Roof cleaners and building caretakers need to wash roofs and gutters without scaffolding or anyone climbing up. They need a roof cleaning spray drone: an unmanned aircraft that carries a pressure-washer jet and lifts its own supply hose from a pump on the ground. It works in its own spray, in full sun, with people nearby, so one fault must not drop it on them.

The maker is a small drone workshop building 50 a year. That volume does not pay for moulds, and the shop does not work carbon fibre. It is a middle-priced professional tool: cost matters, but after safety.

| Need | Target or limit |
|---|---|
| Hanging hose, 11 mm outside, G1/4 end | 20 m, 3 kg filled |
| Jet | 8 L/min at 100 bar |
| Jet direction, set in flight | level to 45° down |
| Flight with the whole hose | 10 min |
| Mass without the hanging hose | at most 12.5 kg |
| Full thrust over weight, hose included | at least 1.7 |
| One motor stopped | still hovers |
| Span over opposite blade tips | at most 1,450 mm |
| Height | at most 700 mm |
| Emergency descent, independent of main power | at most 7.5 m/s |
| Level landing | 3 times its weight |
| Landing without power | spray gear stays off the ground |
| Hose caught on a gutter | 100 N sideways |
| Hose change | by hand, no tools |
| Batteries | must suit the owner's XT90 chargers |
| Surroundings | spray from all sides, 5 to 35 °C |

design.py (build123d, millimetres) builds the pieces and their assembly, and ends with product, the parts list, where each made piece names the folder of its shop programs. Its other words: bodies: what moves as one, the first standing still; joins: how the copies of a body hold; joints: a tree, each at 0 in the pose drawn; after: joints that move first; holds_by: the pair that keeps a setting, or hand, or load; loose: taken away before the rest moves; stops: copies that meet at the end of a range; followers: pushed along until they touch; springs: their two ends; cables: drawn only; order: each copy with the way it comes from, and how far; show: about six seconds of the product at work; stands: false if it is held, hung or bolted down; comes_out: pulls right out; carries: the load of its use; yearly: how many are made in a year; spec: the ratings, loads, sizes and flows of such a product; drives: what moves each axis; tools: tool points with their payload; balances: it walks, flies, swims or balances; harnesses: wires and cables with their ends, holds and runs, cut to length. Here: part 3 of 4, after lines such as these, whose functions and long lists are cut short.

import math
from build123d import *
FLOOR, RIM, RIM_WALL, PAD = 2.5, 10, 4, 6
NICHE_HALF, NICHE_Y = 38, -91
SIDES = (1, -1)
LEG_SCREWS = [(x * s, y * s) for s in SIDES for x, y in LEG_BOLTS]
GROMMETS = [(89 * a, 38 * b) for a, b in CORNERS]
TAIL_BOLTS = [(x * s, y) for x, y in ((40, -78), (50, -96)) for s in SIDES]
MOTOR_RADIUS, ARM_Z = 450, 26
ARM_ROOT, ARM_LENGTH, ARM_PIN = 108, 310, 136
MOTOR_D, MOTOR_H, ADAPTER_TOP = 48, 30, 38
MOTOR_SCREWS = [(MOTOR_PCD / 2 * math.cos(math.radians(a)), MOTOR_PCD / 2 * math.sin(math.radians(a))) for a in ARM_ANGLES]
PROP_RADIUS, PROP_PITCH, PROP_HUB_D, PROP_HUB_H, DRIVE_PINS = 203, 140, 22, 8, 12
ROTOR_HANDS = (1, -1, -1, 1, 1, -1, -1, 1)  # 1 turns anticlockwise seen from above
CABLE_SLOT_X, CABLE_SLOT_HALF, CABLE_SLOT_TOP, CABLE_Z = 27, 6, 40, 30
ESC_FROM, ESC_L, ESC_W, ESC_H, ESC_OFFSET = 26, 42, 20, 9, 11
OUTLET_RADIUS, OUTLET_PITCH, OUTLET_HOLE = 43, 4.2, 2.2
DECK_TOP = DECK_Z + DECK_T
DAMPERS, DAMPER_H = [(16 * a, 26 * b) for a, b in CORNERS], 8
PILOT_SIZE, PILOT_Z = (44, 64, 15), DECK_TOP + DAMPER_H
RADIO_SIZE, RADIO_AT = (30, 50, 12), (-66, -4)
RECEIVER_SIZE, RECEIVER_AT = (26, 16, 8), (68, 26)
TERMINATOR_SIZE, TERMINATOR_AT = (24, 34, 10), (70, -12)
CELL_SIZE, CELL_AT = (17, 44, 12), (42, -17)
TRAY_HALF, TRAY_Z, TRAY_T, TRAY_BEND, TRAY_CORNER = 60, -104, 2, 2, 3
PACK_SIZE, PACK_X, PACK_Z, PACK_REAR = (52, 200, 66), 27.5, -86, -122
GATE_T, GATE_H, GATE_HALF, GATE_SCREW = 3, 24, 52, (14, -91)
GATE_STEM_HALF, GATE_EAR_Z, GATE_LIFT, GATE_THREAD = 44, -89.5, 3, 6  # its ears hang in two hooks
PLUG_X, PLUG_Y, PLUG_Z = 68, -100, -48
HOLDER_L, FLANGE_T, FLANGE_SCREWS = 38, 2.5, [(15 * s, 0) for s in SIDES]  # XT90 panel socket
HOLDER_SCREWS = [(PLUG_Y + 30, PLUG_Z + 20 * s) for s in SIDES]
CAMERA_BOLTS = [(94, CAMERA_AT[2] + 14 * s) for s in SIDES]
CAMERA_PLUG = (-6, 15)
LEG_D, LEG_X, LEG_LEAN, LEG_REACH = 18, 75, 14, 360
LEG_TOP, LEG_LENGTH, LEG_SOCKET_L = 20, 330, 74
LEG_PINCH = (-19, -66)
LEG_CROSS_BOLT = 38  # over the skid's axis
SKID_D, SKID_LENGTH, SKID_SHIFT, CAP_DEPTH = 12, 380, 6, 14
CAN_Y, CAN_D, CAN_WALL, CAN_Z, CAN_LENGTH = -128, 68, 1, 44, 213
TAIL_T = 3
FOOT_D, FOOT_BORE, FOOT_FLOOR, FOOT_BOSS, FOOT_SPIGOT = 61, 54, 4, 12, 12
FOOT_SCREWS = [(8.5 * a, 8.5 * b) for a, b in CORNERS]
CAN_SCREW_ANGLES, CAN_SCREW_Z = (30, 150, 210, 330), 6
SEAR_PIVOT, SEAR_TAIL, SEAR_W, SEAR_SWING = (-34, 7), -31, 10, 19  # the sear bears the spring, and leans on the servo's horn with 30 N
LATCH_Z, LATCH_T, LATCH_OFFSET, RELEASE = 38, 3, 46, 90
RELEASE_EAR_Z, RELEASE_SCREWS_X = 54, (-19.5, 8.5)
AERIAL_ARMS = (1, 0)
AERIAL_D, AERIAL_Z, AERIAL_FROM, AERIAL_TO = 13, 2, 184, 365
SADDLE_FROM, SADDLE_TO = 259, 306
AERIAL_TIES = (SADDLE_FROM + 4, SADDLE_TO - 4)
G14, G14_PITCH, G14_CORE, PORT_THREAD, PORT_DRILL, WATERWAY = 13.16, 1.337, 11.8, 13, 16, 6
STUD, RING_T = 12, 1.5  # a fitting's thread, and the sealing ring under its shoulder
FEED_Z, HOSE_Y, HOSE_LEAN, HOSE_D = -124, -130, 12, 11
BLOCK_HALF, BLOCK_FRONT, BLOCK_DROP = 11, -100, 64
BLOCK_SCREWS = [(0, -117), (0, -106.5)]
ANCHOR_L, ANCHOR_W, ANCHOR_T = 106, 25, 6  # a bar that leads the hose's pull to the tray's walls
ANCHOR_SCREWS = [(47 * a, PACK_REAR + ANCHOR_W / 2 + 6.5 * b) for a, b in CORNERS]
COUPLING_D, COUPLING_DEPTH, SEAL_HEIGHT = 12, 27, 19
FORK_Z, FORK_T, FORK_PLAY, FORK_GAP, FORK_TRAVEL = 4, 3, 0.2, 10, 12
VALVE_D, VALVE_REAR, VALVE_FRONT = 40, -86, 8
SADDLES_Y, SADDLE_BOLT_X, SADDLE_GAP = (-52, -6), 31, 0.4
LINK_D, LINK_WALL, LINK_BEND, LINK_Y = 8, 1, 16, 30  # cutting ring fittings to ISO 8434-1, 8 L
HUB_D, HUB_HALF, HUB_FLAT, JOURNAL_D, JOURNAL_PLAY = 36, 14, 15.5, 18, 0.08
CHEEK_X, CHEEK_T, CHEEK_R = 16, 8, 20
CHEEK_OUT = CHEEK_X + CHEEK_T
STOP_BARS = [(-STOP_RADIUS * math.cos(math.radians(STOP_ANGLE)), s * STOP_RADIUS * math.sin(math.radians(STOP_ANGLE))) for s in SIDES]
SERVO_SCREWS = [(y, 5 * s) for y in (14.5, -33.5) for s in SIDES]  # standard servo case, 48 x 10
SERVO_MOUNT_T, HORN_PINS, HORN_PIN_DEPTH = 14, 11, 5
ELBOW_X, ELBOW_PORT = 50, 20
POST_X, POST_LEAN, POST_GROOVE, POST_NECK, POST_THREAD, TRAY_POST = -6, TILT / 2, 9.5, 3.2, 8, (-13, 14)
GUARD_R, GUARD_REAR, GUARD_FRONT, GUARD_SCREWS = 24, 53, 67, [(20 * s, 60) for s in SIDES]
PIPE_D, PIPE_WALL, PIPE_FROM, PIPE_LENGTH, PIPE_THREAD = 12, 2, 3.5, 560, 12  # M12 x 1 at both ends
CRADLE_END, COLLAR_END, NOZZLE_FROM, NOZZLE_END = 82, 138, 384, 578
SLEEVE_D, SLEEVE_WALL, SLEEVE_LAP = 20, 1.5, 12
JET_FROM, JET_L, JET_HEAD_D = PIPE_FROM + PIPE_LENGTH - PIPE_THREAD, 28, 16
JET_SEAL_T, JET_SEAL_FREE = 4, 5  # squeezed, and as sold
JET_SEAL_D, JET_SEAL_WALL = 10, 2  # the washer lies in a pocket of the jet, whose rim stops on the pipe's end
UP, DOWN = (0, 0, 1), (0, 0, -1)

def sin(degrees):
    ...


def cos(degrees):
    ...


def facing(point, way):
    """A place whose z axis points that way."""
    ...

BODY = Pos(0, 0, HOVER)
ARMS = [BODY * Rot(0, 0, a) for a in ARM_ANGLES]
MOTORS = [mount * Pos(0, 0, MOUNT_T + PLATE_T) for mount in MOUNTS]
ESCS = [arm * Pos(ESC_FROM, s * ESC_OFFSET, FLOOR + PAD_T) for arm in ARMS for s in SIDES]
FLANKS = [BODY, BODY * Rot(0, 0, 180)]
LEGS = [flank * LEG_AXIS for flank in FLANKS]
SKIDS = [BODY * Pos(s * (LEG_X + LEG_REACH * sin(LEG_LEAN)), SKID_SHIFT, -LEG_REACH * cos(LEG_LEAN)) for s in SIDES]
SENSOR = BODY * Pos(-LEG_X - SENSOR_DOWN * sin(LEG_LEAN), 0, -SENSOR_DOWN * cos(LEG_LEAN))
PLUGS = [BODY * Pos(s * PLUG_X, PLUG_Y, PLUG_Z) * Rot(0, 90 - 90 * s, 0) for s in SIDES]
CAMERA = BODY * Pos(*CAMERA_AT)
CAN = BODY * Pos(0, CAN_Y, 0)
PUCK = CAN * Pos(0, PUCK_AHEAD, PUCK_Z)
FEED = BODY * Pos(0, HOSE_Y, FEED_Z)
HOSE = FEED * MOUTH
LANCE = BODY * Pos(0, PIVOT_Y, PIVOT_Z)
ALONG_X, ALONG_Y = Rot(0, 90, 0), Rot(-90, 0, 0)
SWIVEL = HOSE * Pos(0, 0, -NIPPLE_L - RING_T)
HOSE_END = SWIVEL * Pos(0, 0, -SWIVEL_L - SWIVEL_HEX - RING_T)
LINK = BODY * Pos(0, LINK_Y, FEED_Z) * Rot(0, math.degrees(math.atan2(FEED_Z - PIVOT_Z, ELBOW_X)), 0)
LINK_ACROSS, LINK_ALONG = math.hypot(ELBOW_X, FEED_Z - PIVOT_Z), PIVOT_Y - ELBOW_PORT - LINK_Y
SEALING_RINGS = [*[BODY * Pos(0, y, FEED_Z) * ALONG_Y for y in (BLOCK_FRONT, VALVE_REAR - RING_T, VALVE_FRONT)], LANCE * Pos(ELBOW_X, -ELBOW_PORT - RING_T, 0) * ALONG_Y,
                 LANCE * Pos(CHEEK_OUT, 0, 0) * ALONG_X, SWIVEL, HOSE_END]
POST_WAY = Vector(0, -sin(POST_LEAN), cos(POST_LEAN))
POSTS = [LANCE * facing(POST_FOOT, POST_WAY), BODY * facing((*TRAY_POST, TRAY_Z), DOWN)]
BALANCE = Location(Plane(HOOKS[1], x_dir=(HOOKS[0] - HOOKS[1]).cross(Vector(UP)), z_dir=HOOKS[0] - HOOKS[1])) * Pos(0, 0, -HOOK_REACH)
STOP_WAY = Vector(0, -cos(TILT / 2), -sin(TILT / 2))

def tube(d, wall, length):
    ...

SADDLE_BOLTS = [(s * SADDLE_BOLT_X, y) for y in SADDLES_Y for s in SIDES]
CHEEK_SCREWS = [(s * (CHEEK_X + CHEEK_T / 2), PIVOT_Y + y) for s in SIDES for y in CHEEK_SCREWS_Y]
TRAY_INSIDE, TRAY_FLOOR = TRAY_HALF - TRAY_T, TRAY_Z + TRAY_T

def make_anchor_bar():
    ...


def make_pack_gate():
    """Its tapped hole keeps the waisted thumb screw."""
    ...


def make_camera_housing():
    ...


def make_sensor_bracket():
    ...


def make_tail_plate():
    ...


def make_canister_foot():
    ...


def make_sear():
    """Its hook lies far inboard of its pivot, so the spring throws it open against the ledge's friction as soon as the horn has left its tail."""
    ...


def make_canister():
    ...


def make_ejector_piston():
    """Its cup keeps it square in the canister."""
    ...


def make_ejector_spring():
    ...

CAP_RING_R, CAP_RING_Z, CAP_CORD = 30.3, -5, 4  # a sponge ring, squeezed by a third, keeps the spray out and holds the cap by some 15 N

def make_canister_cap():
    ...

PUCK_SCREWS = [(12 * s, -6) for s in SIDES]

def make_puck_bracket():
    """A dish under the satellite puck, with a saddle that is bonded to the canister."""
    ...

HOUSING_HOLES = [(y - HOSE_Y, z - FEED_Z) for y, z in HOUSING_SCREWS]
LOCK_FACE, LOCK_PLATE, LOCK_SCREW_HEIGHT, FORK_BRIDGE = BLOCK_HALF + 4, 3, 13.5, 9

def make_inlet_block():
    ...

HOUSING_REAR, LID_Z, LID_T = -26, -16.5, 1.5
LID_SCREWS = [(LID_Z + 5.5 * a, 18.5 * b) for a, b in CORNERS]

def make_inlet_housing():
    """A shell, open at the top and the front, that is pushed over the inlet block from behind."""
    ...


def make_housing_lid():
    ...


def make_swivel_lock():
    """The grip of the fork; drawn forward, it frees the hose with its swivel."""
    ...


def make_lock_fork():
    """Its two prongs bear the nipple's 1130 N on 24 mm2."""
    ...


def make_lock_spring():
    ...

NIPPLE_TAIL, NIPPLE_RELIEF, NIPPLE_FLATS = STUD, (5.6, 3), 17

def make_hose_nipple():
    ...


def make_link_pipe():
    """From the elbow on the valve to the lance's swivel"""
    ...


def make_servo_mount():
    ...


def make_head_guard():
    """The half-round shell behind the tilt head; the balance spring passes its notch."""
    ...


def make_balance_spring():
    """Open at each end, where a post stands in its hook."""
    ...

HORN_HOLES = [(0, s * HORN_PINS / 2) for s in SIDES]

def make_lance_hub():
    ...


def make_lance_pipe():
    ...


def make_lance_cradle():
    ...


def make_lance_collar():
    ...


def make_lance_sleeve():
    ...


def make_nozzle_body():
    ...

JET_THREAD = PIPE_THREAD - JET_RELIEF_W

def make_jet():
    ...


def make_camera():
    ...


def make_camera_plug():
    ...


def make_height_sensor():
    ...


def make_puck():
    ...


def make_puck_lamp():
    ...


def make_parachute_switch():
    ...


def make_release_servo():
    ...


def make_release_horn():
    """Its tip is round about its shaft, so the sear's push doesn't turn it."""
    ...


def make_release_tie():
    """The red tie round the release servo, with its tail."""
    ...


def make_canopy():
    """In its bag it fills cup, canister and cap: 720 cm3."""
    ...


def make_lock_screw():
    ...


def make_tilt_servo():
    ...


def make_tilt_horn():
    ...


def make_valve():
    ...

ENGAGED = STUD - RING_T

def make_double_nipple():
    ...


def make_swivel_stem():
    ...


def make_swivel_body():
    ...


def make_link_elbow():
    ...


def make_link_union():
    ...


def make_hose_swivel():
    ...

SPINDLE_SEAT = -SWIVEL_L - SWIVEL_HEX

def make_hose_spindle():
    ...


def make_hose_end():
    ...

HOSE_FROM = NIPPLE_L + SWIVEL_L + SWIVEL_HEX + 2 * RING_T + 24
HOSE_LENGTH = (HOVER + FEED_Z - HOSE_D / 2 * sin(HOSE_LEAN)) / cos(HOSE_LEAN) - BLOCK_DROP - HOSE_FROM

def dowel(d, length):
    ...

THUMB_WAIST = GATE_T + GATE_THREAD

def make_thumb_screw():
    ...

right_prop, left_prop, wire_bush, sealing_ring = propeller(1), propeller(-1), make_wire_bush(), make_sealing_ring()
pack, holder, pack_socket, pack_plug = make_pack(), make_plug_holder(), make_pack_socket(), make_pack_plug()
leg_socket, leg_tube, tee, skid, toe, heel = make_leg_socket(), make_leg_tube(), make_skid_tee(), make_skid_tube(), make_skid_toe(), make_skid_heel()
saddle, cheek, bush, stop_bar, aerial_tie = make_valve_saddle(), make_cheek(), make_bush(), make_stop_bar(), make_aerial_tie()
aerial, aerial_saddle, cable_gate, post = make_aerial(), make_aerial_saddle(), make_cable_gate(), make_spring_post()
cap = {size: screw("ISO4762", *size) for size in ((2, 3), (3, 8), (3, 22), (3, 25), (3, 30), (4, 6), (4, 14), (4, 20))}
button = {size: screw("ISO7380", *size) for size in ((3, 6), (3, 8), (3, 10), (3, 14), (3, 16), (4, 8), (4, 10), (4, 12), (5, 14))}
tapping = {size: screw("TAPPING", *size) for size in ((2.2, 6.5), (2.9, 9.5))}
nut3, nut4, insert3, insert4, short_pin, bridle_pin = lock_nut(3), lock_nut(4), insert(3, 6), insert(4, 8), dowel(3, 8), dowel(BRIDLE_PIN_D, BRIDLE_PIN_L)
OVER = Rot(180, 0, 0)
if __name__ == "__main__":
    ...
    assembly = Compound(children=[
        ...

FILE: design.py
        *[BODY * Pos(s * PACK_X, PACK_REAR, PACK_Z) * pack for s in SIDES],  # Battery pack
        BODY * Pos(0, PACK_REAR, TRAY_FLOOR) * Rot(90, 0, 0) * make_pack_gate(),  # Pack gate-1
        BODY * facing((GATE_SCREW[0], PACK_REAR + GATE_THREAD, GATE_SCREW[1]), (0, -1, 0)) * insert4,  # Gate insert-1
        BODY * facing((GATE_SCREW[0], PACK_REAR - GATE_T, GATE_SCREW[1]), (0, -1, 0)) * make_thumb_screw(),  # Thumb screw-1
        *[place * holder for place in PLUGS],  # Plug holder
        *[place * pack_socket for place in PLUGS],  # Pack socket
        *[place * facing((x, 0, z), (0, -1, 0)) * tapping[2.9, 9.5] for place in PLUGS for z, x in FLANGE_SCREWS],  # Flange screw
        *[place * pack_plug for place in PLUGS],  # Pack plug
        *[BODY * facing((s * TRAY_INSIDE, y, z), (-s, 0, 0)) * button[3, 10] for s in SIDES for y, z in HOLDER_SCREWS],  # Holder screw
        *[BODY * facing((s * (TRAY_HALF + 3), y, z), (s, 0, 0)) * nut3 for s in SIDES for y, z in HOLDER_SCREWS],  # Holder nut
        CAMERA * make_camera_housing(),  # Camera housing-1
        CAMERA * make_camera(),  # Camera-1
        CAMERA * Pos(*CAMERA_PLUG, -16) * make_camera_plug(),  # Camera plug-1
        *[CAMERA * facing((19, 22, 10 * s), (1, 0, 0)) * button[3, 8] for s in SIDES],  # Camera screw
        *[BODY * facing((-TRAY_HALF - 3, y, z), (-1, 0, 0)) * button[3, 10] for y, z in CAMERA_BOLTS],  # Camera bolt
        *[BODY * facing((-TRAY_INSIDE, y, z), (1, 0, 0)) * nut3 for y, z in CAMERA_BOLTS],  # Camera nut

        *[flank * leg_socket for flank in FLANKS],  # Leg socket
        *[BODY * Pos(x, y, 0) * insert4 for x, y in LEG_SCREWS],  # Leg insert
        *[BODY * Pos(x, y, PAD) * cap[4, 14] for x, y in LEG_SCREWS],  # Leg screw
        *[leg * facing((7, *LEG_PINCH), (1, 0, 0)) * cap[4, 20] for leg in LEGS],  # Pinch bolt
        *[leg * facing((-7, *LEG_PINCH), (-1, 0, 0)) * nut4 for leg in LEGS],  # Pinch nut
        *[leg * Pos(0, 0, -LEG_TOP - LEG_LENGTH) * leg_tube for leg in LEGS],  # Leg tube
        *[leg * Pos(0, 0, -LEG_REACH) * tee for leg in LEGS],  # Skid tee
        *[leg * facing((11.5, 0, LEG_CROSS_BOLT - LEG_REACH), (1, 0, 0)) * cap[3, 30] for leg in LEGS],  # Tee bolt
        *[leg * facing((-11.5, 0, LEG_CROSS_BOLT - LEG_REACH), (-1, 0, 0)) * nut3 for leg in LEGS],  # Tee nut
        *[place * Pos(0, -SKID_LENGTH / 2, 0) * ALONG_Y * skid for place in SKIDS],  # Skid tube
        *[place * Pos(0, SKID_LENGTH / 2, 0) * toe for place in SKIDS],  # Skid toe
        *[place * Rot(0, 0, 180) * Pos(0, SKID_LENGTH / 2, 0) * heel for place in SKIDS],  # Skid heel
        SENSOR * make_sensor_bracket(),  # Sensor bracket-1
        SENSOR * Pos(31, 0, 13) * make_height_sensor(),  # Height sensor-1
        *[SENSOR * Pos(31, 13 * s, 16) * button[3, 8] for s in SIDES],  # Sensor screw
        *[ARMS[k] * Pos(SADDLE_FROM, 0, ARM_Z) * aerial_saddle for k in AERIAL_ARMS],  # Aerial saddle
        ARMS[AERIAL_ARMS[0]] * Pos(AERIAL_FROM, 0, AERIAL_Z) * aerial,  # Aerial-1
        ARMS[AERIAL_ARMS[1]] * Pos(AERIAL_FROM, 0, AERIAL_Z) * aerial,  # Termination aerial-1
        *[ARMS[k] * Pos(x, 0, ARM_Z) * aerial_tie for k in AERIAL_ARMS for x in AERIAL_TIES],  # Aerial tie

        CAN * Pos(0, 0, -TAIL_T) * make_tail_plate(),  # Tail plate-1
        *[BODY * Pos(x, y, -TAIL_T) * OVER * button[4, 12] for x, y in TAIL_BOLTS],  # Tail bolt
        *[BODY * Pos(x, y, FLOOR) * nut4 for x, y in TAIL_BOLTS],  # Tail nut
        CAN * make_canister_foot(),  # Canister foot-1
        *[CAN * Pos(x, y, 0) * OVER * insert4 for x, y in FOOT_SCREWS],  # Foot insert
        *[CAN * Pos(x, y, -TAIL_T) * OVER * button[4, 10] for x, y in FOOT_SCREWS],  # Foot screw
        CAN * make_sear(),  # Sear-1
        CAN * Pos(-SEAR_W, *SEAR_PIVOT) * ALONG_X * dowel(3, 2 * SEAR_W),  # Sear pin-1
        CAN * Pos(0, 0, CAN_Z) * make_canister(),  # Canister-1
        CAN * make_parachute_switch(),  # Parachute switch-1
        *[CAN * Rot(0, 0, a) * facing((CAN_D / 2, 0, CAN_Z + CAN_SCREW_Z), (1, 0, 0)) * tapping[2.2, 6.5] for a in CAN_SCREW_ANGLES],  # Canister screw
        CAN * Pos(0, 0, FOOT_FLOOR) * make_ejector_spring(),  # Ejector spring-1
        CAN * make_ejector_piston(),  # Ejector piston-1
        CAN * make_canopy(),  # Canopy-1
        CAN * Pos(0, 0, CAN_Z + CAN_LENGTH) * make_canister_cap(),  # Canister cap-1
        CAN * Pos(0, 0, CAN_Z + CAN_LENGTH + CAP_RING_Z) * Torus(CAP_RING_R + CAP_CORD / 2, CAP_CORD / 2),  # Cap ring-1
        CAN * Pos(0, -LATCH_OFFSET, 0) * make_release_servo(),  # Release servo-1
        CAN * Pos(0, -LATCH_OFFSET, 0) * make_release_horn(),  # Release horn-1
        CAN * Pos(0, -LATCH_OFFSET, 0) * make_release_tie(),  # Release tie-1
        *[CAN * Pos(x, -LATCH_OFFSET, RELEASE_EAR_Z + 2) * tapping[2.2, 6.5] for x in RELEASE_SCREWS_X],  # Release screw
        PUCK * make_puck_bracket(),  # Puck bracket-1
        PUCK * make_puck(),  # Satellite puck-1
        PUCK * make_puck_lamp(),  # Puck lamp-1
        *[PUCK * Pos(x, y, -3) * OVER * button[3, 8] for x, y in PUCK_SCREWS],  # Puck screw

        FEED * make_inlet_block(),  # Inlet block-1
        BODY * Pos(0, 0, TRAY_FLOOR) * make_anchor_bar(),  # Anchor bar-1
        *[BODY * Pos(x, y, TRAY_Z) * OVER * button[4, 8] for x, y in ANCHOR_SCREWS],  # Anchor screw
        *[BODY * Pos(x, y, TRAY_FLOOR + ANCHOR_T) * button[5, 14] for x, y in BLOCK_SCREWS],  # Block screw
        FEED * make_inlet_housing(),  # Inlet housing-1
        *[FEED * facing((s * (BLOCK_HALF + 3), y, z), (s, 0, 0)) * button[3, 10] for s in SIDES for y, z in HOUSING_HOLES],  # Housing screw
        FEED * make_housing_lid(),  # Housing lid-1
        *[FEED * facing((x, HOUSING_REAR - LID_T, z), (0, -1, 0)) * tapping[2.2, 6.5] for z, x in LID_SCREWS],  # Lid screw
        HOSE * make_hose_nipple(),  # Hose nipple-1
        HOSE * Pos(0, 0, SEAL_HEIGHT) * Torus(5.5, 0.75),  # Nipple seal-1
        HOSE * make_swivel_lock(),  # Swivel lock-1

        HOSE * Pos(0, 0, FORK_Z) * make_lock_fork(),  # Lock fork-1
        HOSE * Pos(0, LOCK_FACE + LOCK_PLATE, LOCK_SCREW_HEIGHT) * ALONG_Y * make_lock_spring(),  # Lock spring-1
        HOSE * Pos(0, LOCK_FACE, LOCK_SCREW_HEIGHT) * ALONG_Y * make_lock_screw(),  # Lock screw-1
        SWIVEL * make_hose_swivel(),  # Hose swivel-1
        SWIVEL * make_hose_spindle(),  # Hose spindle-1
        HOSE_END * make_hose_end(),  # Hose end-1
        HOSE * Pos(0, 0, -HOSE_FROM - HOSE_LENGTH) * tube(HOSE_D, (HOSE_D - WATERWAY) / 2, HOSE_LENGTH),  # Supply hose-1
        BODY * Pos(0, BLOCK_FRONT, FEED_Z) * ALONG_Y * make_double_nipple(),  # Double nipple-1
        BODY * Pos(0, VALVE_REAR, FEED_Z) * make_valve(),  # Solenoid valve-1
        *[BODY * Pos(0, y, FEED_Z) * saddle for y in SADDLES_Y],  # Valve saddle
        *[BODY * Pos(x, y, TRAY_Z - 6) * OVER * cap[4, 14] for x, y in SADDLE_BOLTS],  # Saddle bolt
        *[BODY * Pos(x, y, TRAY_FLOOR) * nut4 for x, y in SADDLE_BOLTS],  # Saddle nut
        LINK * make_link_elbow(),  # Link elbow-1
        LINK * make_link_pipe(),  # Link pipe-1
        LINK * facing((LINK_ACROSS, LINK_ALONG, 0), (0, -1, 0)) * make_link_union(),  # Link union-1
        LANCE * make_swivel_body(),  # Swivel body-1
        LANCE * make_swivel_stem(),  # Swivel stem-1
        *[place * sealing_ring for place in SEALING_RINGS],  # Sealing ring

        *[LANCE * Pos(x, 0, 0) * cheek for x in (CHEEK_X, -CHEEK_OUT)],  # Cheek
        *[BODY * Pos(x, y, TRAY_FLOOR) * button[4, 10] for x, y in CHEEK_SCREWS],  # Cheek screw
        *[LANCE * facing((s * CHEEK_X, 0, 0), (s, 0, 0)) * bush for s in SIDES],  # Bush
        *[LANCE * Pos(-CHEEK_X, y, z) * ALONG_X * stop_bar for y, z in STOP_BARS],  # Stop bar
        *[LANCE * facing((s * CHEEK_OUT, y, z), (s, 0, 0)) * button[3, 14] for s in SIDES for y, z in STOP_BARS],  # Bar screw
        LANCE * make_servo_mount(),  # Servo mount-1
        LANCE * make_tilt_servo(),  # Tilt servo-1
        LANCE * make_tilt_horn(),  # Tilt horn-1
        *[LANCE * facing((-CHEEK_OUT - SERVO_MOUNT_T - 2.5, y, z), (-1, 0, 0)) * cap[3, 22] for y, z in SERVO_SCREWS],  # Servo screw
        LANCE * make_lance_hub(),  # Lance hub-1
        *[LANCE * facing((HORN_PIN_DEPTH - CHEEK_OUT, y, z), (-1, 0, 0)) * short_pin for y, z in HORN_HOLES],  # Horn pin
        LANCE * facing(STOP_WAY * (HUB_D / 2), STOP_WAY) * cap[4, 6],  # Stop screw-1
        *[place * post for place in POSTS],  # Spring post
        BODY * Pos(*TRAY_POST, TRAY_FLOOR) * nut4,  # Post nut-1
        BALANCE * make_balance_spring(),  # Balance spring-1
        BODY * make_head_guard(),  # Head guard-1
        *[BODY * Pos(x, y, TRAY_FLOOR) * tapping[2.9, 9.5] for x, y in GUARD_SCREWS],  # Guard screw
        LANCE * Pos(0, PIPE_FROM, 0) * ALONG_Y * make_lance_pipe(),  # Lance pipe-1
        LANCE * make_lance_cradle(),  # Lance cradle-1
        LANCE * make_lance_collar(),  # Lance collar-1
        LANCE * Pos(0, COLLAR_END - SLEEVE_LAP, 0) * ALONG_Y * make_lance_sleeve(),  # Lance sleeve-1
        LANCE * Pos(0, NOZZLE_FROM, 0) * make_nozzle_body(),  # Nozzle body-1
        LANCE * Pos(0, JET_FROM, 0) * ALONG_Y * make_jet(),  # Jet-1
        LANCE * Pos(0, PIPE_FROM + PIPE_LENGTH + JET_SEAL_T - JET_SEAL_FREE, 0) * ALONG_Y * tube(JET_SEAL_D, JET_SEAL_WALL, JET_SEAL_FREE),  # Jet seal-1
    ])


def at(x, y, z, place=BODY):
    return [round(v, 3) for v in (place * Pos(x, y, z)).position]


def way(x, y, z, place=BODY):
    return [round(v, 6) for v in ((place * Pos(x, y, z)).position - place.position).normalized()]


def some(name, count, group=0):
    """The names of that group of copies."""
    return [f"{name}-{group * count + k + 1}" for k in range(count)]


def made(name, material, finish, *threads, folder=None):
    return {name: {"folder": folder or name.lower().replace(" ", "_"), "material": material, "finish": finish, **({"threads": list(threads)} if threads else {})}}


def bought(name, what, finish, grams, *threads, **more):
    return {name: {"bought": what, "finish": finish, "grams": grams, **({"threads": list(threads)} if threads else {}), **more}}


def thread(d, start, end, male=False, pitch=None):
    return {"male": male, "d": d, "pitch": pitch or {3: 0.5, 4: 0.7, 6: 1, 8: 1, PIPE_D: 1, G14: G14_PITCH}[d], "from": list(start), "to": list(end)}


ALUMINIUM, SHEET, TUBING, LAMINATE, NYLON = "aluminium 6061-T6", "aluminium 5052-H32", "aluminium 7075-T6", "phenolic laminate", "PA12"
RED, BLACK, MATT, LANCE_GREY = "#b3121f anodised aluminium", "#17181b anodised aluminium", "#1b1c1f plastic", "#2c2a29 plastic"
MOTOR = "brushless outrunner motor 4114, 400 KV, 22.2 V 800 W"
TILT_SERVO = "waterproof brushless servo 7.4 V, 70 kg cm, steel gears 300:1, with disc horn"
RELEASE_SERVO = "waterproof brushless micro servo 7.4 V, 10 kg cm, steel gears, with metal horn"
LANCE_SWIVEL = "high-pressure swivel elbow G1/4, 250 bar"
HOSE_SWIVEL = "straight swivel G1/4 with ball thrust bearing, 250 bar"
SATELLITE = "satellite receiver 5 V 1 W with compass, lamp and arming switch"
SUPPLY = "braided thermoplastic pressure hose DN6, 250 bar, with crimped G1/4 end"
STANDARD = {
    "ISO2338 3x8": ["Arm pin", "Horn pin"], "ISO2338 3x20": ["Sear pin"], "ISO2338 4x24": ["Bridle pin"], "ISO4762 M2x3": ["Key screw"],
    "ISO4762 M3x8": ["Plate screw"], "ISO4762 M3x22": ["Servo screw"], "ISO4762 M3x25": ["Socket screw"], "ISO4762 M3x30": ["Tee bolt"],
    "ISO4762 M4x6": ["Stop screw"], "ISO4762 M4x14": ["Leg screw", "Saddle bolt"], "ISO4762 M4x20": ["Pinch bolt"],
    "ISO7380 M3x6": ["Motor screw", "Damper screw"], "ISO7380 M3x8": ["Cover screw", "Deck screw", "Camera screw", "Sensor screw", "Puck screw"],
    "ISO7380 M3x10": ["Carrier screw", "Holder screw", "Camera bolt", "Housing screw"], "ISO7380 M3x14": ["Bar screw"], "ISO7380 M3x16": ["Clamp screw", "Spacer screw"],
    "ISO7380 M4x8": ["Anchor screw"], "ISO7380 M4x10": ["Tray screw", "Foot screw", "Cheek screw"], "ISO7380 M4x12": ["Tail bolt"], "ISO7380 M5x14": ["Block screw"],
    "TAPPING 2.2x6.5": ["Canister screw", "Release screw", "Lid screw"], "TAPPING 2.9x9.5": ["Board screw", "Bulkhead screw", "Flange screw", "Guard screw"],
    "ISO10511 M3": ["Holder nut", "Camera nut", "Tee nut"], "ISO10511 M4": ["Pinch nut", "Tail nut", "Saddle nut", "Post nut"],
    "INSERT M3x6": ["Cover insert"], "INSERT M4x8": ["Gate insert", "Leg insert", "Foot insert"], "ORING 9.5x1.5": ["Nipple seal"],
}
PRINTED = ["Board carrier", "Front bulkhead", "Rear bulkhead", "Plug holder", "Camera housing", "Leg socket", "Skid tee", "Skid toe", "Skid heel", "Sensor bracket", "Aerial saddle",
           "Canister foot", "Ejector piston", "Canister cap", "Puck bracket", "Inlet housing", "Valve saddle", "Servo mount", "Cover", "Wire bush", "Cable gate", "Pack cradle", "Housing lid"]

PIECES = {name: entry for piece in [
    made("Centre frame", ALUMINIUM, RED),
    made("Front mount half", ALUMINIUM, RED, folder="mount_half"),
    made("Rear mount half", ALUMINIUM, BLACK, folder="mount_half"),
    *[made(name, ALUMINIUM, BLACK) for name in ("Arm socket", "Inlet block", "Cheek", "Stop bar", "Deck spacer", "Tail plate", "Motor plate", "Anchor bar", "Sear")],
    made("Spinner nut", ALUMINIUM, "aluminium"),
    *[made(name, TUBING, BLACK) for name in ("Arm tube", "Leg tube", "Skid tube", "Canister")],
    *[made(name, LAMINATE, MATT) for name in ("Deck", "Pack gate")],
    made("Tray", SHEET, BLACK),
    *[made(name, NYLON, MATT) for name in PRINTED],
    *[made(name, NYLON, LANCE_GREY) for name in ("Lance cradle", "Lance collar", "Nozzle body")],
    made("Swivel lock", NYLON, "#e8c21c plastic"),
    made("Lance sleeve", "PVC", LANCE_GREY),
    made("Bush", "acetal (POM)", MATT),
    made("Head guard", NYLON, "#77787a plastic"),
    made("Cover gasket", "foam", "black foam"),
    *[made(name, "spring steel", "blackened steel") for name in ("Ejector spring", "Balance spring")],
    *[made(name, "stainless steel 304", "stainless steel") for name in ("Lock spring", "Lock fork")],
    made("Hose nipple", "stainless steel 2205", "stainless steel"),  # duplex, 1.4462
    made("Link pipe", "stainless steel 316", "stainless steel"),
    made("Lance hub", ALUMINIUM, BLACK, thread(PIPE_D, (0, HUB_FLAT, 0), (0, PIPE_FROM - 1.5, 0))),
    made("Lance pipe", "stainless steel 316", "stainless steel", thread(PIPE_D, (0, 0, 0), (0, 0, PIPE_THREAD + 3), True), thread(PIPE_D, (0, 0, PIPE_LENGTH), (0, 0, PIPE_LENGTH - PIPE_THREAD - 3), True)),
    made("Jet", "stainless steel 420", "stainless steel", thread(PIPE_D, (0, 0, 0), (0, 0, JET_THREAD))),
    made("Power board", "FR4", "green plastic"),

    bought("Motor base", MOTOR, "aluminium", 22, *[thread(3, (x, y, 0), (x, y, 5.5)) for x, y in MOTOR_SCREWS]),
    bought("Motor stator", MOTOR, "copper", 95),
    bought("Motor bearing", MOTOR, "stainless steel", 3),
    bought("Motor bell", MOTOR, "#141518 paint", 50),
    bought("Motor shaft", MOTOR, "aluminium", 27, thread(6, (0, 0, ADAPTER_TOP + PROP_HUB_H + 7), (0, 0, ADAPTER_TOP + 4), True)),
    *[bought(f"Propeller {hand}", f"propeller 16 x 5.5 inch {hand}, composite", "#b39a6b plastic", 28) for hand in ("CW", "CCW")],
    bought("Speed controller", "sealed brushless speed controller 6S 50 A", "#24262b plastic", 18),
    bought("Thermal pad", "self-adhesive thermal pad 42 x 42 x 1.5", "light blue rubber", 6, material="silicone"),
    bought("Flight controller", "flight controller 5 V 3 W with two supply inputs, two inertial units, barometer, compass and current-limited 5 V outputs", "#d9661f plastic", 45,
           *[thread(3, (x, y, 0), (x, y, 6)) for x, y in DAMPERS]),
    bought("Damper", "anti-vibration bobbin 8 x 8, M3 male and female", "blue rubber", 1.5, thread(3, (0, 0, 0), (0, 0, 5)), thread(3, (0, 0, DAMPER_H + 5), (0, 0, DAMPER_H), True)),
    bought("Video radio", "video and telemetry radio 5.8 GHz, 5 V 4 W", "dark grey paint", 32),
    bought("Control receiver", "control receiver 2.4 GHz, 5 V 0.5 W", MATT, 6),
    bought("Termination receiver", "flight termination receiver 868 MHz, 7.4 V 0.5 W, with charging input, switch input and ready output", "red plastic", 16),
    bought("Parachute switch", "sealed self-adhesive push switch with status lamp", "red plastic", 5),
    bought("Termination battery", "lithium polymer battery 7.4 V 300 mAh with protection and thermistor", "blue plastic", 18),
    bought("Battery pack", "lithium polymer battery 6S 22.2 V 10 Ah with protection, thermistor and balance socket", "#3b3c3a plastic", 1400),
    bought("Pack socket", "XT90 panel socket with flange and leads", "#e9a92a plastic", 9),
    bought("Pack plug", "XT90 plug with spark suppressor", "#e9a92a plastic", 8),
    bought("Camera", "sealed video camera 5 V 1.5 W with M8 socket", MATT, 35, *[thread(3, (15.2, 22, 10 * s), (9, 22, 10 * s)) for s in SIDES], thread(8, (*CAMERA_PLUG, -16), (*CAMERA_PLUG, -9))),
    bought("Camera plug", "M8 plug, 4 pins", "light grey plastic", 7, thread(8, (0, 0, 7), (0, 0, 0), True)),
    bought("Height sensor", "lidar height sensor 5 V 0.4 W", "dark grey plastic", 8, *[thread(3, (0, 13 * s, 0), (0, 13 * s, -6)) for s in SIDES]),
    bought("Puck lamp", SATELLITE, "#35d07f plastic", 0.1),
    bought("Satellite puck", SATELLITE, MATT, 49, *[thread(3, (x, y, 0), (x, y, 6)) for x, y in PUCK_SCREWS]),
    bought("Aerial", "rod aerial 5.8 GHz with coaxial lead", MATT, 20),
    bought("Termination aerial", "rod aerial 868 MHz with coaxial lead", MATT, 20),
    *[bought(name, f"self-adhesive water-repellent vent mesh {size}", "black fabric", 0.5, material="fabric") for name, size in (("Inlet mesh", "86 x 16"), ("Vent mesh", "96 x 30"))],
    *[bought(name, f"self-adhesive foam pad {size} with slip film", "black foam", 0.5, material="foam") for name, size in (("Side buffer", "20 x 50 x 6"), ("Roof buffer", "40 x 8 x 6"))],
    bought("Pack buffer", "self-adhesive foam pad 40 x 20 x 10", "black foam", 1, material="foam"),
    bought("Aerial tie", "cable tie 4.4 mm", MATT, 1, material="PA6"),
    bought("Release tie", "cable tie 3 mm", "red plastic", 0.5, material="PA6"),
    bought("Grommet", "rubber grommet for a 17 mm hole", "black rubber", 1, material="rubber EPDM"),
    bought("Thumb screw", "captive knurled thumb screw M4x15, waisted", "blackened steel", 7, thread(4, (0, 0, -THUMB_WAIST), (0, 0, -THUMB_WAIST - GATE_THREAD), True)),
    bought("Lock screw", "shoulder screw 4 x 25, M3", "stainless steel", 3.5, thread(3, (0, 0, 0), (0, 0, -4), True), material="stainless steel 304"),
    bought("Spring post", "grooved spring anchor M4", "stainless steel", 3.5, thread(4, (0, 0, 0), (0, 0, -POST_THREAD), True), material="stainless steel 304"),
    bought("Canopy", "ultralight parachute canopy 6 m2 with lines and bridle, in its deployment bag", "orange fabric", 216, material="fabric"),
    bought("Cap ring", "EPDM sponge cord ring 60 x 4", "black foam", 1, material="foam"),
    bought("Release servo", RELEASE_SERVO, "dark grey paint", 22),
    bought("Release horn", RELEASE_SERVO, "aluminium", 2),
    bought("Tilt servo", TILT_SERVO, BLACK, 78),
    bought("Tilt horn", TILT_SERVO, "aluminium", 5),
    bought("Solenoid valve", "coaxial solenoid valve G1/4, 24 V 12 W, 250 bar, normally closed", BLACK, 290,
           thread(G14, (0, 0, 0), (0, PORT_THREAD + 1, 0)), thread(G14, (0, VALVE_FRONT - VALVE_REAR, 0), (0, VALVE_FRONT - VALVE_REAR - PORT_THREAD - 1, 0))),
    bought("Sealing ring", "soft aluminium sealing ring DIN 7603 A13.5x17x1.5", "aluminium", 0.3),
    bought("Double nipple", "hexagon double nipple G1/4, 250 bar", "stainless steel", 36,
           thread(G14, (0, 0, -ENGAGED), (0, 0, RING_T), True), thread(G14, (0, 0, VALVE_REAR - BLOCK_FRONT + ENGAGED), (0, 0, VALVE_REAR - BLOCK_FRONT - RING_T), True), material="stainless steel 316"),
    bought("Link elbow", "adjustable cutting ring elbow 8 L to G1/4, 250 bar", "stainless steel", 55,
           thread(G14, (0, VALVE_FRONT - LINK_Y - ENGAGED, 0), (0, VALVE_FRONT - LINK_Y + RING_T, 0), True), material="stainless steel 316"),
    bought("Link union", "straight cutting ring union 8 L to G1/4, 250 bar", "stainless steel", 42, thread(G14, (0, 0, -ENGAGED), (0, 0, RING_T), True), material="stainless steel 316"),
    bought("Hose swivel", HOSE_SWIVEL, "stainless steel", 48, thread(G14, (0, 0, 0), (0, 0, -PORT_THREAD)), material="stainless steel 316"),
    bought("Hose spindle", HOSE_SWIVEL, "stainless steel", 29, thread(G14, (0, 0, SPINDLE_SEAT - STUD), (0, 0, SPINDLE_SEAT), True), material="stainless steel 316"),
    bought("Jet seal", "EPDM sealing washer 10 x 6 x 5", "black rubber", 0.3, material="rubber EPDM"),
    bought("Swivel body", LANCE_SWIVEL, "stainless steel", 60, thread(G14, (ELBOW_X, -ELBOW_PORT, 0), (ELBOW_X, PORT_THREAD - ELBOW_PORT, 0)), material="stainless steel 316"),
    bought("Swivel stem", LANCE_SWIVEL, "stainless steel", 18, thread(G14, (CHEEK_OUT - ENGAGED, 0, 0), (CHEEK_OUT + RING_T, 0, 0), True), material="stainless steel 316"),
    bought("Hose end", SUPPLY, "stainless steel", 70, thread(G14, (0, 0, 0), (0, 0, -NIPPLE_TAIL - 1)), material="stainless steel 316"),
    bought("Supply hose", SUPPLY, "black rubber", 70),
    *[{name: {"bought": size, **({} if size.startswith(("INSERT", "ORING")) else {"finish": "stainless steel"})}} for size, names in STANDARD.items() for name in names],
] for name, entry in piece.items()}

ROTOR_NAMES = [f"{arm} {level} rotor" for arm in ("front right", "front left", "rear left", "rear right") for level in ("upper", "lower")]
PROPELLERS = [f"Propeller {'CCW' if hand > 0 else 'CW'}-{ROTOR_HANDS[:k + 1].count(hand)}" for k, hand in enumerate(ROTOR_HANDS)]
HALVES = some("Front mount half", 4) + some("Rear mount half", 4)
AERIALS = ["Aerial-1", "Termination aerial-1"]
LANCE_COVERS = ["Lance cradle-1", "Lance collar-1", "Lance sleeve-1", "Nozzle body-1"]
DECK_UNITS = ["Video radio-1", "Control receiver-1", "Termination receiver-1", "Termination battery-1"]

# Machine screws without a lock nut, and the spinner nuts, go in with medium threadlocker; two pins drive each propeller.
# The lance pipe is sealed and locked in the hub with anaerobic pipe sealant; the jet seals on a rubber washer, and unscrews for cleaning or for another size.
# The jet is tightened against the pipe's end with 4 N m: its pocket sets the washer's squeeze.
# The lance's covers are bonded to each other with epoxy, and to the pipe at the cradle alone: collar and nozzle body slide on it.
JOINS = [
    *[[f"Arm pin-{k}", "Centre frame-1", "press"] for k in (1, 2, 3, 4)],
    *[[f"Arm socket-{k}", f"Arm tube-{k}", "clamp"] for k in (1, 2, 3, 4)],
    *[[f"Bridle pin-{k}", f"Arm socket-{k}", "press"] for k in (1, 2, 3, 4)],
    *[[half, f"Arm tube-{k // 2 + 1}", "clamp"] for k, half in enumerate(HALVES)],
    *[[bush, f"Arm tube-{k // 2 + 1}", "glue"] for k, bush in enumerate(some("Wire bush", 8))],
    *[[copy, "Centre frame-1", "glue"] for copy in (*some("Thermal pad", 4), *some("Cable gate", 2), "Cover gasket-1", "Inlet mesh-1")],
    ["Vent mesh-1", "Cover-1", "glue"],
    *[[copy, "Tray-1", "glue"] for copy in ("Pack cradle-1", *some("Side buffer", 2))],
    *[[copy, "Front bulkhead-1", "glue"] for copy in some("Pack buffer", 2) + some("Roof buffer", 2, 1)],
    *[[copy, "Rear bulkhead-1", "glue"] for copy in some("Roof buffer", 2)],
    *[[esc, f"Thermal pad-{k // 2 + 1}", "glue"] for k, esc in enumerate(some("Speed controller", 8))],
    *[[unit, "Deck-1", "glue"] for unit in DECK_UNITS],  # foam tape
    *[[copy, "Cover-1", "press"] for copy in some("Cover insert", 4)],  # all inserts are knurled and set with heat
    *[[copy, "Canister foot-1", "press"] for copy in some("Foot insert", 4)],
    *[[copy, f"Leg socket-{k // 4 + 1}", "press"] for k, copy in enumerate(some("Leg insert", 8))],
    ["Gate insert-1", "Rear bulkhead-1", "press"],
    *[[f"{a}-{k}", f"{b}-{k}", how] for k in (1, 2) for a, b, how in (
        ("Leg socket", "Leg tube", "clamp"), ("Leg tube", "Skid tee", "glue"), ("Skid tube", "Skid tee", "glue"), ("Skid toe", "Skid tube", "glue"), ("Skid heel", "Skid tube", "glue"),
        ("Bush", "Cheek", "press"))],
    *[[f"Pack plug-{k}", f"Pack socket-{k}", "press"] for k in (1, 2)],  # plugged in by hand for each flight
    *[[pin, "Tilt horn-1", "press"] for pin in some("Horn pin", 2)],
    *[[cover, behind, "glue"] for cover, behind in zip(LANCE_COVERS, ["Lance pipe-1", *LANCE_COVERS])],
    ["Lock fork-1", "Swivel lock-1", "glue"],
    ["Sear pin-1", "Canister foot-1", "glue"],
    ["Parachute switch-1", "Canister-1", "glue"],
    *[[fitting, "Link pipe-1", "crimp"] for fitting in ("Link elbow-1", "Link union-1")],  # the nut crimps its cutting ring on the pipe
    *[[tie, held, "tie"] for k, arm in enumerate(AERIAL_ARMS) for tie in some("Aerial tie", 2, k) for held in (f"Arm tube-{arm + 1}", AERIALS[k])],
    *[[f"Aerial saddle-{k}", f"Arm tube-{arm + 1}", "glue"] for k, arm in enumerate(AERIAL_ARMS, 1)],
    ["Release tie-1", "Release servo-1", "tie"],
    ["Sensor bracket-1", "Leg tube-2", "glue"],
    ["Puck bracket-1", "Canister-1", "glue"],
    ["Canopy-1", "Ejector piston-1", "rests"],
    ["Hose end-1", "Supply hose-1", "crimp"],
]


def put(copies, direction=None, travel=40):
    step = {"put": [copies] if isinstance(copies, str) else copies}
    return {**step, "from": list(direction), "travel": travel} if direction else step


RIGHT, LEFT, FORE, AFT = (1, 0, 0), (-1, 0, 0), (0, 1, 0), (0, -1, 0)


def arm_steps(k):
    bushes = [put(bush, way(*side, ARMS[k]), 10) for bush, side in zip(some("Wire bush", 2, k), (LEFT, RIGHT))]
    steps, arm = [], [put(f"Arm tube-{k + 1}"), *bushes, put(HALVES[2 * k], UP), put(HALVES[2 * k + 1], DOWN)]
    for m, out, back in ((2 * k, UP, DOWN), (2 * k + 1, DOWN, UP)):
        motor = [f"Motor {part}-{m + 1}" for part in ("base", "stator", "bell", "shaft")] + some("Motor bearing", 2, m)
        steps.append({"group": f"motor {m + 1}", "steps": [put(f"Motor plate-{m + 1}"), put(motor, out), put(some("Motor screw", 4, m), back, 15)]})
        arm += [put(f"Key screw-{m + 1}", out, 15), put(some("Clamp screw", 2, m), out, 25), put(f"@motor {m + 1}", out), put(some("Plate screw", 4, m), out, 60)]
    socket = {"group": f"socket {k + 1}", "steps": [put(f"Arm socket-{k + 1}"), put(f"Bridle pin-{k + 1}", way(*FORE, ARMS[k]))]}
    return steps + [{"group": f"arm {k + 1}", "steps": arm}, put(f"@arm {k + 1}", UP), socket, put(f"@socket {k + 1}", UP), put(some("Socket screw", 4, k), UP, 50)]


def leg_steps(k):
    n, leg = k + 1, LEGS[k]
    sensor = [put("Sensor bracket-1", way(*DOWN, leg), 110), put("Height sensor-1", RIGHT), put(some("Sensor screw", 2), UP, 15)] if k else []
    return [{"group": f"leg {n}", "steps": [
        put(f"Leg tube-{n}"), *sensor, put(f"Skid tee-{n}", way(*DOWN, leg), 60), put(f"Tee bolt-{n}", way(*RIGHT, leg)), put(f"Tee nut-{n}", way(*LEFT, leg), 15),
        put(f"Skid tube-{n}", FORE, 260), put(f"Skid toe-{n}", FORE), put(f"Skid heel-{n}", AFT)]},
        put(f"@leg {n}", way(*DOWN, leg), 80), put(f"Pinch nut-{n}", way(*LEFT, leg), 8), put(f"Pinch bolt-{n}", way(*RIGHT, leg), 30)]


ORDER = [
    put("Centre frame-1"), put(some("Arm pin", 4), UP), put(some("Grommet", 4), UP), put(["Inlet mesh-1", "Cover gasket-1"], UP), put(some("Cable gate", 2), UP),
    {"group": "tail", "steps": [put("Canister foot-1"), put(some("Foot insert", 4), DOWN), put("Tail plate-1", DOWN), put(some("Foot screw", 4), DOWN)]},
    put("@tail", AFT, 60), put(some("Tail bolt", 4), DOWN), put(some("Tail nut", 4), UP),
    *[step for k in range(4) for step in arm_steps(k)],
    put(some("Thermal pad", 4), UP), put(some("Speed controller", 8), UP), put("Board carrier-1", UP), put(some("Carrier screw", 4), UP),
    put("Power board-1", UP), put(some("Board screw", 4), UP), put(some("Deck spacer", 4), UP), put(some("Spacer screw", 4), DOWN),

    *[{"group": f"cheek {n}", "steps": [put(f"Cheek-{n}"), put(f"Bush-{n}", inner)]} for n, inner in ((1, LEFT), (2, RIGHT))],
    {"group": "tilt servo", "steps": [put(["Tilt servo-1", "Tilt horn-1"]), put(some("Horn pin", 2), RIGHT)]},
    {"group": "tilt head", "steps": [
        put("Lance hub-1"), put("Stop screw-1", STOP_WAY), put("Spring post-1", POST_WAY),
        put("@cheek 1", RIGHT), put(some("Stop bar", 2), LEFT, 60), put(some("Bar screw", 2), RIGHT),
        put("@cheek 2", LEFT), put(some("Bar screw", 2, 1), LEFT), put("Servo mount-1", LEFT), put("@tilt servo", LEFT), put(some("Servo screw", 4), LEFT, 60),
        put("Sealing ring-5", RIGHT), put(["Swivel stem-1", "Swivel body-1"], RIGHT), put("Sealing ring-4", AFT), put("Link union-1", AFT)]},
    {"group": "spray line", "steps": [put("Inlet block-1"), *[put(copy, FORE) for pair in zip(some("Sealing ring", 3), ("Double nipple-1", "Solenoid valve-1", "Link elbow-1")) for copy in pair],
                                      put("Link pipe-1", way(*RIGHT, LINK)), put("@tilt head", FORE)]},
    {"group": "front bulkhead", "steps": [put("Front bulkhead-1"), put(some("Pack buffer", 2) + some("Roof buffer", 2, 1), AFT)]},
    {"group": "rear bulkhead", "steps": [put("Rear bulkhead-1"), put("Gate insert-1", AFT), put(some("Roof buffer", 2), FORE)]},
    {"group": "camera", "steps": [put("Camera housing-1"), put("Camera-1", FORE, 50), put(some("Camera screw", 2), RIGHT), put("Camera plug-1", DOWN)]},
    {"group": "carrier", "steps": [
        put("Tray-1"), put("Anchor bar-1", UP, 120), put(some("Anchor screw", 4), DOWN), put("Spring post-2", DOWN), put("Post nut-1", UP, 120),
        put("@spray line", DOWN), put(some("Block screw", 2) + some("Cheek screw", 4), UP, 120), {"put": ["Balance spring-1"], "in_place": "opened"},
        put("Head guard-1", DOWN, 70), put(some("Guard screw", 2), UP, 120),
        put(some("Valve saddle", 2), DOWN, 60), put(some("Saddle bolt", 4), DOWN, 60), put(some("Saddle nut", 4), UP, 120), put("Pack cradle-1", UP, 120),
        *[step for k, (out, inner) in enumerate(((RIGHT, LEFT), (LEFT, RIGHT))) for step in (
            put(f"Side buffer-{2 - k}", inner, 15), put(f"Plug holder-{k + 1}", out), put(some("Holder screw", 2, k), inner, 15), put(some("Holder nut", 2, k), out),
            put(f"Pack socket-{k + 1}", AFT, 60), put(some("Flange screw", 2, k), AFT))],
        put("@camera", LEFT, 60), put(some("Camera bolt", 2), LEFT), put(some("Camera nut", 2), RIGHT, 15),
        put("@front bulkhead", UP, 120), put("@rear bulkhead", AFT), put(some("Bulkhead screw", 4), RIGHT), put(some("Bulkhead screw", 4, 1), LEFT)]},
    put("@carrier", DOWN, 60), put(some("Tray screw", 4), DOWN, 20),
    *[step for k in (0, 1) for step in (
        {"group": f"leg socket {k + 1}", "steps": [put(f"Leg socket-{k + 1}"), put(some("Leg insert", 4, k), UP)]}, put(f"@leg socket {k + 1}", way(*RIGHT, FLANKS[k]), 70),
        put(some("Leg screw", 4, k), UP), *leg_steps(k))],

    {"group": "deck", "steps": [put("Flight controller-1"), put(some("Damper", 4), DOWN), put("Deck-1", DOWN), put(some("Damper screw", 4), DOWN), put(DECK_UNITS, UP)]},
    put("@deck", UP), put(some("Deck screw", 4), UP),
    {"group": "puck", "steps": [put("Puck bracket-1"), put(["Satellite puck-1", "Puck lamp-1"], UP), put(some("Puck screw", 2), DOWN)]},
    put("Canister-1", UP), *[put(f"Canister screw-{k + 1}", (cos(a), sin(a), 0), 15) for k, a in enumerate(CAN_SCREW_ANGLES)],
    put("Ejector spring-1", UP, 265), put("Ejector piston-1", UP, 255), put("Sear-1", AFT), put("Sear pin-1", RIGHT, 22),
    put("Parachute switch-1", AFT), put(["Release servo-1", "Release horn-1"], AFT), put(some("Release screw", 2), UP),
    {"put": ["Release tie-1"], "in_place": "tied"}, put("Canopy-1", UP, 215),
    {"group": "cap", "steps": [put("Canister cap-1"), put("Cap ring-1", DOWN)]}, put("@cap", UP, 50), put("@puck", FORE),
    put(some("Aerial saddle", 2), DOWN), put(AERIALS, DOWN), {"put": some("Aerial tie", 4), "in_place": "tied"},

    put("Lance pipe-1", FORE), *[put(copy, FORE, PIPE_LENGTH + 10) for copy in LANCE_COVERS], {"group": "jet", "steps": [put("Jet-1"), put("Jet seal-1", AFT)]}, put("@jet", FORE),
    put("Inlet housing-1", AFT, 80), put(some("Housing screw", 2), RIGHT, 25), put(some("Housing screw", 2, 1), LEFT, 25), put("Housing lid-1", AFT), put(some("Lid screw", 4), AFT),
    {"group": "nipple", "steps": [put("Hose nipple-1"), put("Nipple seal-1", way(*UP, HOSE)), put("Sealing ring-6", way(*DOWN, HOSE)), put(["Hose swivel-1", "Hose spindle-1"], way(*DOWN, HOSE))]},
    put("@nipple", way(*DOWN, HOSE)),
    {"group": "lock", "steps": [put("Swivel lock-1"), put("Lock fork-1", way(*AFT, HOSE))]}, put("@lock", way(*FORE, HOSE), 30), put("Lock spring-1", way(*FORE, HOSE)), put("Lock screw-1", way(*FORE, HOSE), 45),
    put(some("Battery pack", 2), AFT, 260), {"put": ["Pack gate-1"], "path": [[0, 0, GATE_LIFT + 0.5], [0, -40, 0]]}, put("Thumb screw-1", AFT), put(some("Pack plug", 2), AFT),
    {"group": "cover", "steps": [put("Cover-1"), put(some("Cover insert", 4), DOWN), {"put": ["Vent mesh-1"], "path": [[0, 10, 0], [0, 0, -120]]}]},
    {"put": ["@cover"], "path": [[0, 0, 82], [0, 260, 0]]}, put(some("Cover screw", 4), DOWN, 15),
    put(PROPELLERS[::2], UP), put(PROPELLERS[1::2], DOWN), put(some("Spinner nut", 8)[::2], UP), put(some("Spinner nut", 8)[1::2], DOWN),
    put("Sealing ring-7", way(*DOWN, HOSE)), put(["Hose end-1", "Supply hose-1"], way(*DOWN, HOSE)),
]

# Rails: 22.2 V from two packs through the power board's shunts to eight 50 A speed controllers and, fused at 1 A, to the valve. Each pack gives 54 A in a hover with 20 m of hose
# and 140 A for a second; the flight controller, which reads the shunts, then holds it to the XT90's 90 A. The motors' path has only the packs' own protection.
# Three fused converters of 3 A: 5 V for the flight controller alone, which feeds the control receiver, the puck and the height sensor from current-limited outputs;
# a second 5 V for the flight controller's spare input and, through resettable fuses, for the video radio with the camera and for the termination receiver's charger; 7.4 V for the tilt servo.
# 7.4 V from a cell of its own to the termination receiver and the release servo: the switch on the canister turns it on and off, and the packs keep it charged.
# Each motor hangs on its speed controller by three phase wires inside the arm. The flight controller's eight throttles pass a gate on the board;
# the termination receiver shuts that gate and the water valve before it turns the release servo. The flight controller reads the cell's voltage, can trigger the termination,
# and doesn't arm unless the receiver holds READY high. The arming switch is on the puck.


def end(on, by, point, out, row, place=BODY, **more):
    return {"on": on, "by": by, "at": at(*point, place), "out": way(*out, place), "row": way(*row, place), **more}


def on_board(ref):
    return {"board": "Power board-1", "ref": ref, "out": UP, "keyed": "label"}


def on_unit(on, by, middle, size, side, shift=0, z=DECK_TOP):
    """A socket in that side of a unit on the deck."""
    row = (abs(side[1]), abs(side[0]), 0)
    return end(on, by, [*(middle[i] + side[i] * size[i] / 2 + row[i] * shift for i in (0, 1)), z + size[2] / 2], side, row, keyed="label")


def on_pilot(pins, side, shift):
    return on_unit("Flight controller-1", f"JST GH {pins}", (0, 0), PILOT_SIZE, side, shift, PILOT_Z)


def on_radio(by, side, shift):
    return on_unit("Video radio-1", by, RADIO_AT, RADIO_SIZE, side, shift)


def on_terminator(by, side, shift):
    return on_unit("Termination receiver-1", by, TERMINATOR_AT, TERMINATOR_SIZE, side, shift)


def over_terminator(by, shift):
    return end("Termination receiver-1", by, (TERMINATOR_AT[0] - 6, TERMINATOR_AT[1] + shift, DECK_TOP + TERMINATOR_SIZE[2]), UP, FORE, keyed="label")


def taped(on, point, along, place=BODY):
    return {"by": "tape", "on": on, "at": at(*point, place), "along": way(*along, place)}


def sealed(grommet, dx=0, dy=0):
    """Bedded in the sealant that shuts a grommet against spray."""
    x, y = GROMMETS[grommet - 1]
    return {"by": "glue", "on": f"Grommet-{grommet}", "at": at(x + dx, y + dy, FLOOR / 2), "along": UP}


def gated(k, dx=0):
    """Bedded in the sealant that shuts a cable gate."""
    return {"by": "glue", "on": f"Cable gate-{k}", "at": at(SIDES[k - 1] * CABLE_SLOT_X + dx, NICHE_Y + 4, CABLE_Z + 2), "along": FORE}


def harness(name, after, first, path, last, wires=(), cable=None, cover=None):
    """One run between two ends. The path lists free lengths, points and holds; wires are (net, size and colour, amps), pin to pin."""
    holds = {f"hold{k}": item for k, item in enumerate(path) if isinstance(item, dict)}
    via = ["a", *[f"hold{k}" if isinstance(item, dict) else at(*item) if isinstance(item, tuple) else item for k, item in enumerate(path)], "b"]
    entry = {"name": name, "after": after, "ends": {"a": first, "b": last}, "holds": holds, "runs": [{"via": via, "cover": cover} if cover else via]}
    if cable:
        cores = [[net, str(pin), str(pin), colour, amps] for pin, (net, colour, amps) in enumerate(wires, 1)]
        return {**entry, "cables": [{**cable, "from": "a", "to": "b", **({"cores": cores} if cores else {})}]}
    return {**entry, "wires": [[net, f"a.{pin}", f"b.{pin}", size, amps] for pin, (net, size, amps) in enumerate(wires, 1)]}


def fine(*nets, amps=0.3):
    supplies = {"GND": "black", **dict.fromkeys(("+5V", "+5VB", "RADIO", "CHARGE"), "red")}
    return [(net, "AWG28 silicone " + supplies.get(net, "white"), amps if net in supplies else 0.01) for net in nets]


def motor_harness(m):
    """A motor's own three leads run down the arm, over or under those of its partner."""
    arm, shift = ARMS[m // 2], 3 * SIDES[m % 2]
    plug = {"by": "glue", "on": f"Wire bush-{m - m % 2 + 1}", "at": at(ARM_ROOT + 3, shift, ARM_Z, arm), "along": way(*LEFT, arm)}  # sealant against spray
    return harness(f"Motor {m + 1}", f"Speed controller-{m + 1}", end(f"Motor base-{m + 1}", "lead", (-17, 0, 0), (-0.4, 0, -1), FORE, MOTORS[m], pitch=3),
                   [337, *[(ARM_ROOT + x, 0, ARM_Z + shift, arm) for x in (ARM_LENGTH - 5, ARM_LENGTH / 2)], plug, 38],
                   end(f"Speed controller-{m + 1}", "bullet", (ESC_L, 0, 7.5), (1, 0, 0.6), FORE, ESCS[m], pitch=6, fitted_in_place=True),
                   [(f"{phase}{m + 1}", f"AWG14 PTFE {colour}", 14) for phase, colour in zip("UVW", ("black", "red", "yellow"))])


def pack_harnesses(k, s):
    wires = [(f"PACK{k}", "8 mm2 silicone red", 48), ("GND", "8 mm2 silicone black", 48)]
    return [
        harness(f"Pack lead {k}", f"Pack plug-{k}", end(f"Battery pack-{k}", "lead", (s * 16, PACK_REAR, -66), (0, -1, 0.3), UP, pitch=7), [95, (s * 42, -150, -52)],
                end(f"Pack socket-{k}", "XT90", (s * PLUG_X, PLUG_Y - 20, PLUG_Z), AFT, UP, drawn=f"Pack plug-{k}", keyed="each lead reaches only its own side"), wires),
        harness(f"Inlet {k}", "@carrier", end(f"Pack socket-{k}", "lead", (s * PLUG_X, PLUG_Y + 20, PLUG_Z), FORE, UP, pitch=9),
                [90, (s * 74, -54, -47), (s * 88, -36, -24), sealed(5 - k), 100, (s * 85, -31, 26), (s * 62, -9, 43)], on_board(f"J{k}"), wires)]


def leg_tie(down, k=1):
    return {"tie": f"Leg tube-{k + 1}", "at": at(0, SIDES[k] * (LEG_D / 2 + 1.7), -down, LEGS[k]), "along": way(*UP, LEGS[k])}


HARNESSES = [
    *[motor_harness(m) for m in range(8)],
    *[harness(f"Controller {m}", "Board screw-1", end(f"Speed controller-{m}", "lead", (ESC_L - 3, 0, ESC_H), UP, FORE, place, pitch=OUTLET_PITCH), [55, (28, 0, 36, place)], on_board(f"J{m + 2}"),
              [("VBAT", "AWG14 silicone red", 12), (f"ESC{m}", "AWG26 silicone white", 0.01), ("GND", "AWG14 silicone black", 12)]) for m, place in enumerate(ESCS, 1)],
    *pack_harnesses(1, 1), *pack_harnesses(2, -1),
    harness("Tilt servo", "@carrier", end("Tilt servo-1", "lead", (-60, -29.5, 0), AFT, UP, LANCE),
            [70, (-63, 56, -122), taped("Tray-1", (-61.8, 48, -88), UP), 40, taped("Tray-1", (-61.8, 48, -50), UP), 65, (-84, 37, -18), sealed(2, 3, -3), 120, (-72, 18, 34), (-32, 18, 45)], on_board("J13"),
            [("TILT", "AWG22 silicone orange", 0.01), ("+7V4", "AWG22 silicone red", 1.5), ("GND", "AWG22 silicone brown", 1.5)], cover="red sleeve"),

    harness("Valve", "@carrier", end("Solenoid valve-1", "lead", (VALVE_D / 2, -29, FEED_Z), RIGHT, FORE),
            [130, (50, -20, -120), (64, 30, -108), taped("Tray-1", (61.6, 48, -80), UP), 90, (84, 40, -22), sealed(1, -4), 125, (72, 18, 34), (32, 18, 45)], on_board("J14"),
            [("VALVE_MINUS", "AWG22 silicone black", 0.5), ("VALVE_PLUS", "AWG22 silicone red", 0.5)], cover="sleeve"),
    harness("Throttles", "@deck", {**on_board("J11"), "after": "Board screw-1"}, [50, (-7, 48, 55)], on_pilot(12, FORE, -8), fine(*[f"PWM{m}" for m in range(8, 0, -1)], "TILT", "VALVE", "GND", "GND")),
    harness("Pilot supply", "@deck", {**on_board("J12"), "after": "Board screw-1"}, [50, (10, 48, 55)], on_pilot(6, FORE, 11), fine("+5V", "+5V", "CURRENT", "VOLTAGE", "GND", "GND", amps=0.5)),
    harness("Radio supply", "@deck", {**on_board("J16"), "after": "Board screw-1"}, [95, (-14, -46, 58), (-45, -48, 63)], on_radio("JST GH 4", AFT, 0), fine("RADIO", "RADIO", "GND", "GND", amps=0.55)),
    harness("Spare supply", "@deck", {**on_board("J17"), "after": "Board screw-1"}, [50, (-3, -48, 55)], on_pilot(2, AFT, -9), fine("+5VB", "GND", amps=0.9)),
    harness("Motor stop", "@deck", {**on_board("J15"), "after": "Board screw-1"}, [95, (14, -46, 57), (45, -49, 60)], on_terminator("JST GH 3", AFT, -6), fine("STOP", "CHARGE", "GND")),
    harness("Termination status", "@deck", on_pilot(4, RIGHT, -4), [48, (48, -4, 76)], over_terminator("JST GH 4", 8), fine("READY", "TRIGGER", "CELL_SENSE", "GND", amps=0.01)),
    harness("Telemetry", "@deck", on_pilot(3, LEFT, -20), [26], on_radio("JST GH 3", RIGHT, -16), fine("TELEMETRY_TX", "TELEMETRY_RX", "GND", amps=0.01)),
    harness("Control link", "@deck", on_pilot(3, RIGHT, 22), [31], on_unit("Control receiver-1", "JST GH 3", RECEIVER_AT, RECEIVER_SIZE, LEFT), fine("+5V", "SBUS", "GND", amps=0.1)),
    harness("Termination cell", "@deck", on_unit("Termination battery-1", "lead", CELL_AT, CELL_SIZE, FORE), [31, (53, 14, 61)], on_terminator("JST PH 3", FORE, -6),
            [("CELL", "AWG26 silicone red", 0.8), ("THERMISTOR", "AWG26 silicone white", 0.01), ("GND", "AWG26 silicone black", 0.8)]),
    harness("Camera", "@deck", end("Camera-1", "M8 4", (*CAMERA_PLUG, -52), DOWN, FORE, CAMERA, drawn="Camera plug-1"),
            [105, (-67, 98, -117), (-66, 70, -106), taped("Tray-1", (-62.2, 60, -70), UP), 85, (-82, 44, -20), sealed(2, 3, 3), 105, (-78, 58, 38), (-63, 50, 62)], on_radio("JST GH 4", FORE, 7),
            [("+5V", "red", 0.3), ("VIDEO", "yellow", 0.01), ("VIDEO_RETURN", "white", 0.01), ("GND", "black", 0.3)], {"kind": "4x0.14 grey cable", "d": 4}),
    harness("Height sensor", "@deck", end("Height sensor-1", "lead", (31, 17.5, 6), FORE, RIGHT, SENSOR),
            [75, (20, 36, 18, SENSOR), leg_tie(228), 55, leg_tie(175), 65, leg_tie(112), 130, (-92, 38, -62), sealed(2, -3, -3), 115, (-80, 29, 34), (-50, 25, 46), (-39, 22, 58)], on_pilot(4, LEFT, 22),
            [("+5V", "red", 0.1), ("HEIGHT_TX", "white", 0.01), ("HEIGHT_RX", "green", 0.01), ("GND", "black", 0.1)], {"kind": "4x0.08 cable", "d": 3}),
    harness("Aerial", "Aerial tie-1", end("Aerial-1", "lead", (AERIAL_FROM - 16, 0, AERIAL_Z), LEFT, FORE, ARMS[1]),
            [105, (-98, 88, -10), (-93, 56, -17), sealed(2, -4, 4), 85, (-91, 48, 38), (-79, 49, 59)], on_radio("SMA", FORE, -8), cable={"kind": "coax", "d": 1.8}),
    harness("Termination aerial", "Aerial tie-1", end("Termination aerial-1", "lead", (AERIAL_FROM - 16, 0, AERIAL_Z), LEFT, FORE, ARMS[0]),
            [105, (98, 88, -10), (93, 56, -17), sealed(1, 4, 4), 100, (98, 32, 35), (106, 5, 55)], on_terminator("SMA", RIGHT, 0), cable={"kind": "coax", "d": 1.8}),
    harness("Control aerial", "@deck", on_unit("Control receiver-1", "lead", RECEIVER_AT, RECEIVER_SIZE, RIGHT),
            [70, (93, 29, 45), sealed(1, 4, -3), 125, (96, 34, -62), leg_tie(112, 0), 50, leg_tie(160, 0), 32],
            end("Leg tube-1", "open", (0, LEG_D / 2 + 8, -190), (0, -0.4, 1), RIGHT, LEGS[0]), cable={"kind": "coax", "d": 1.8}),
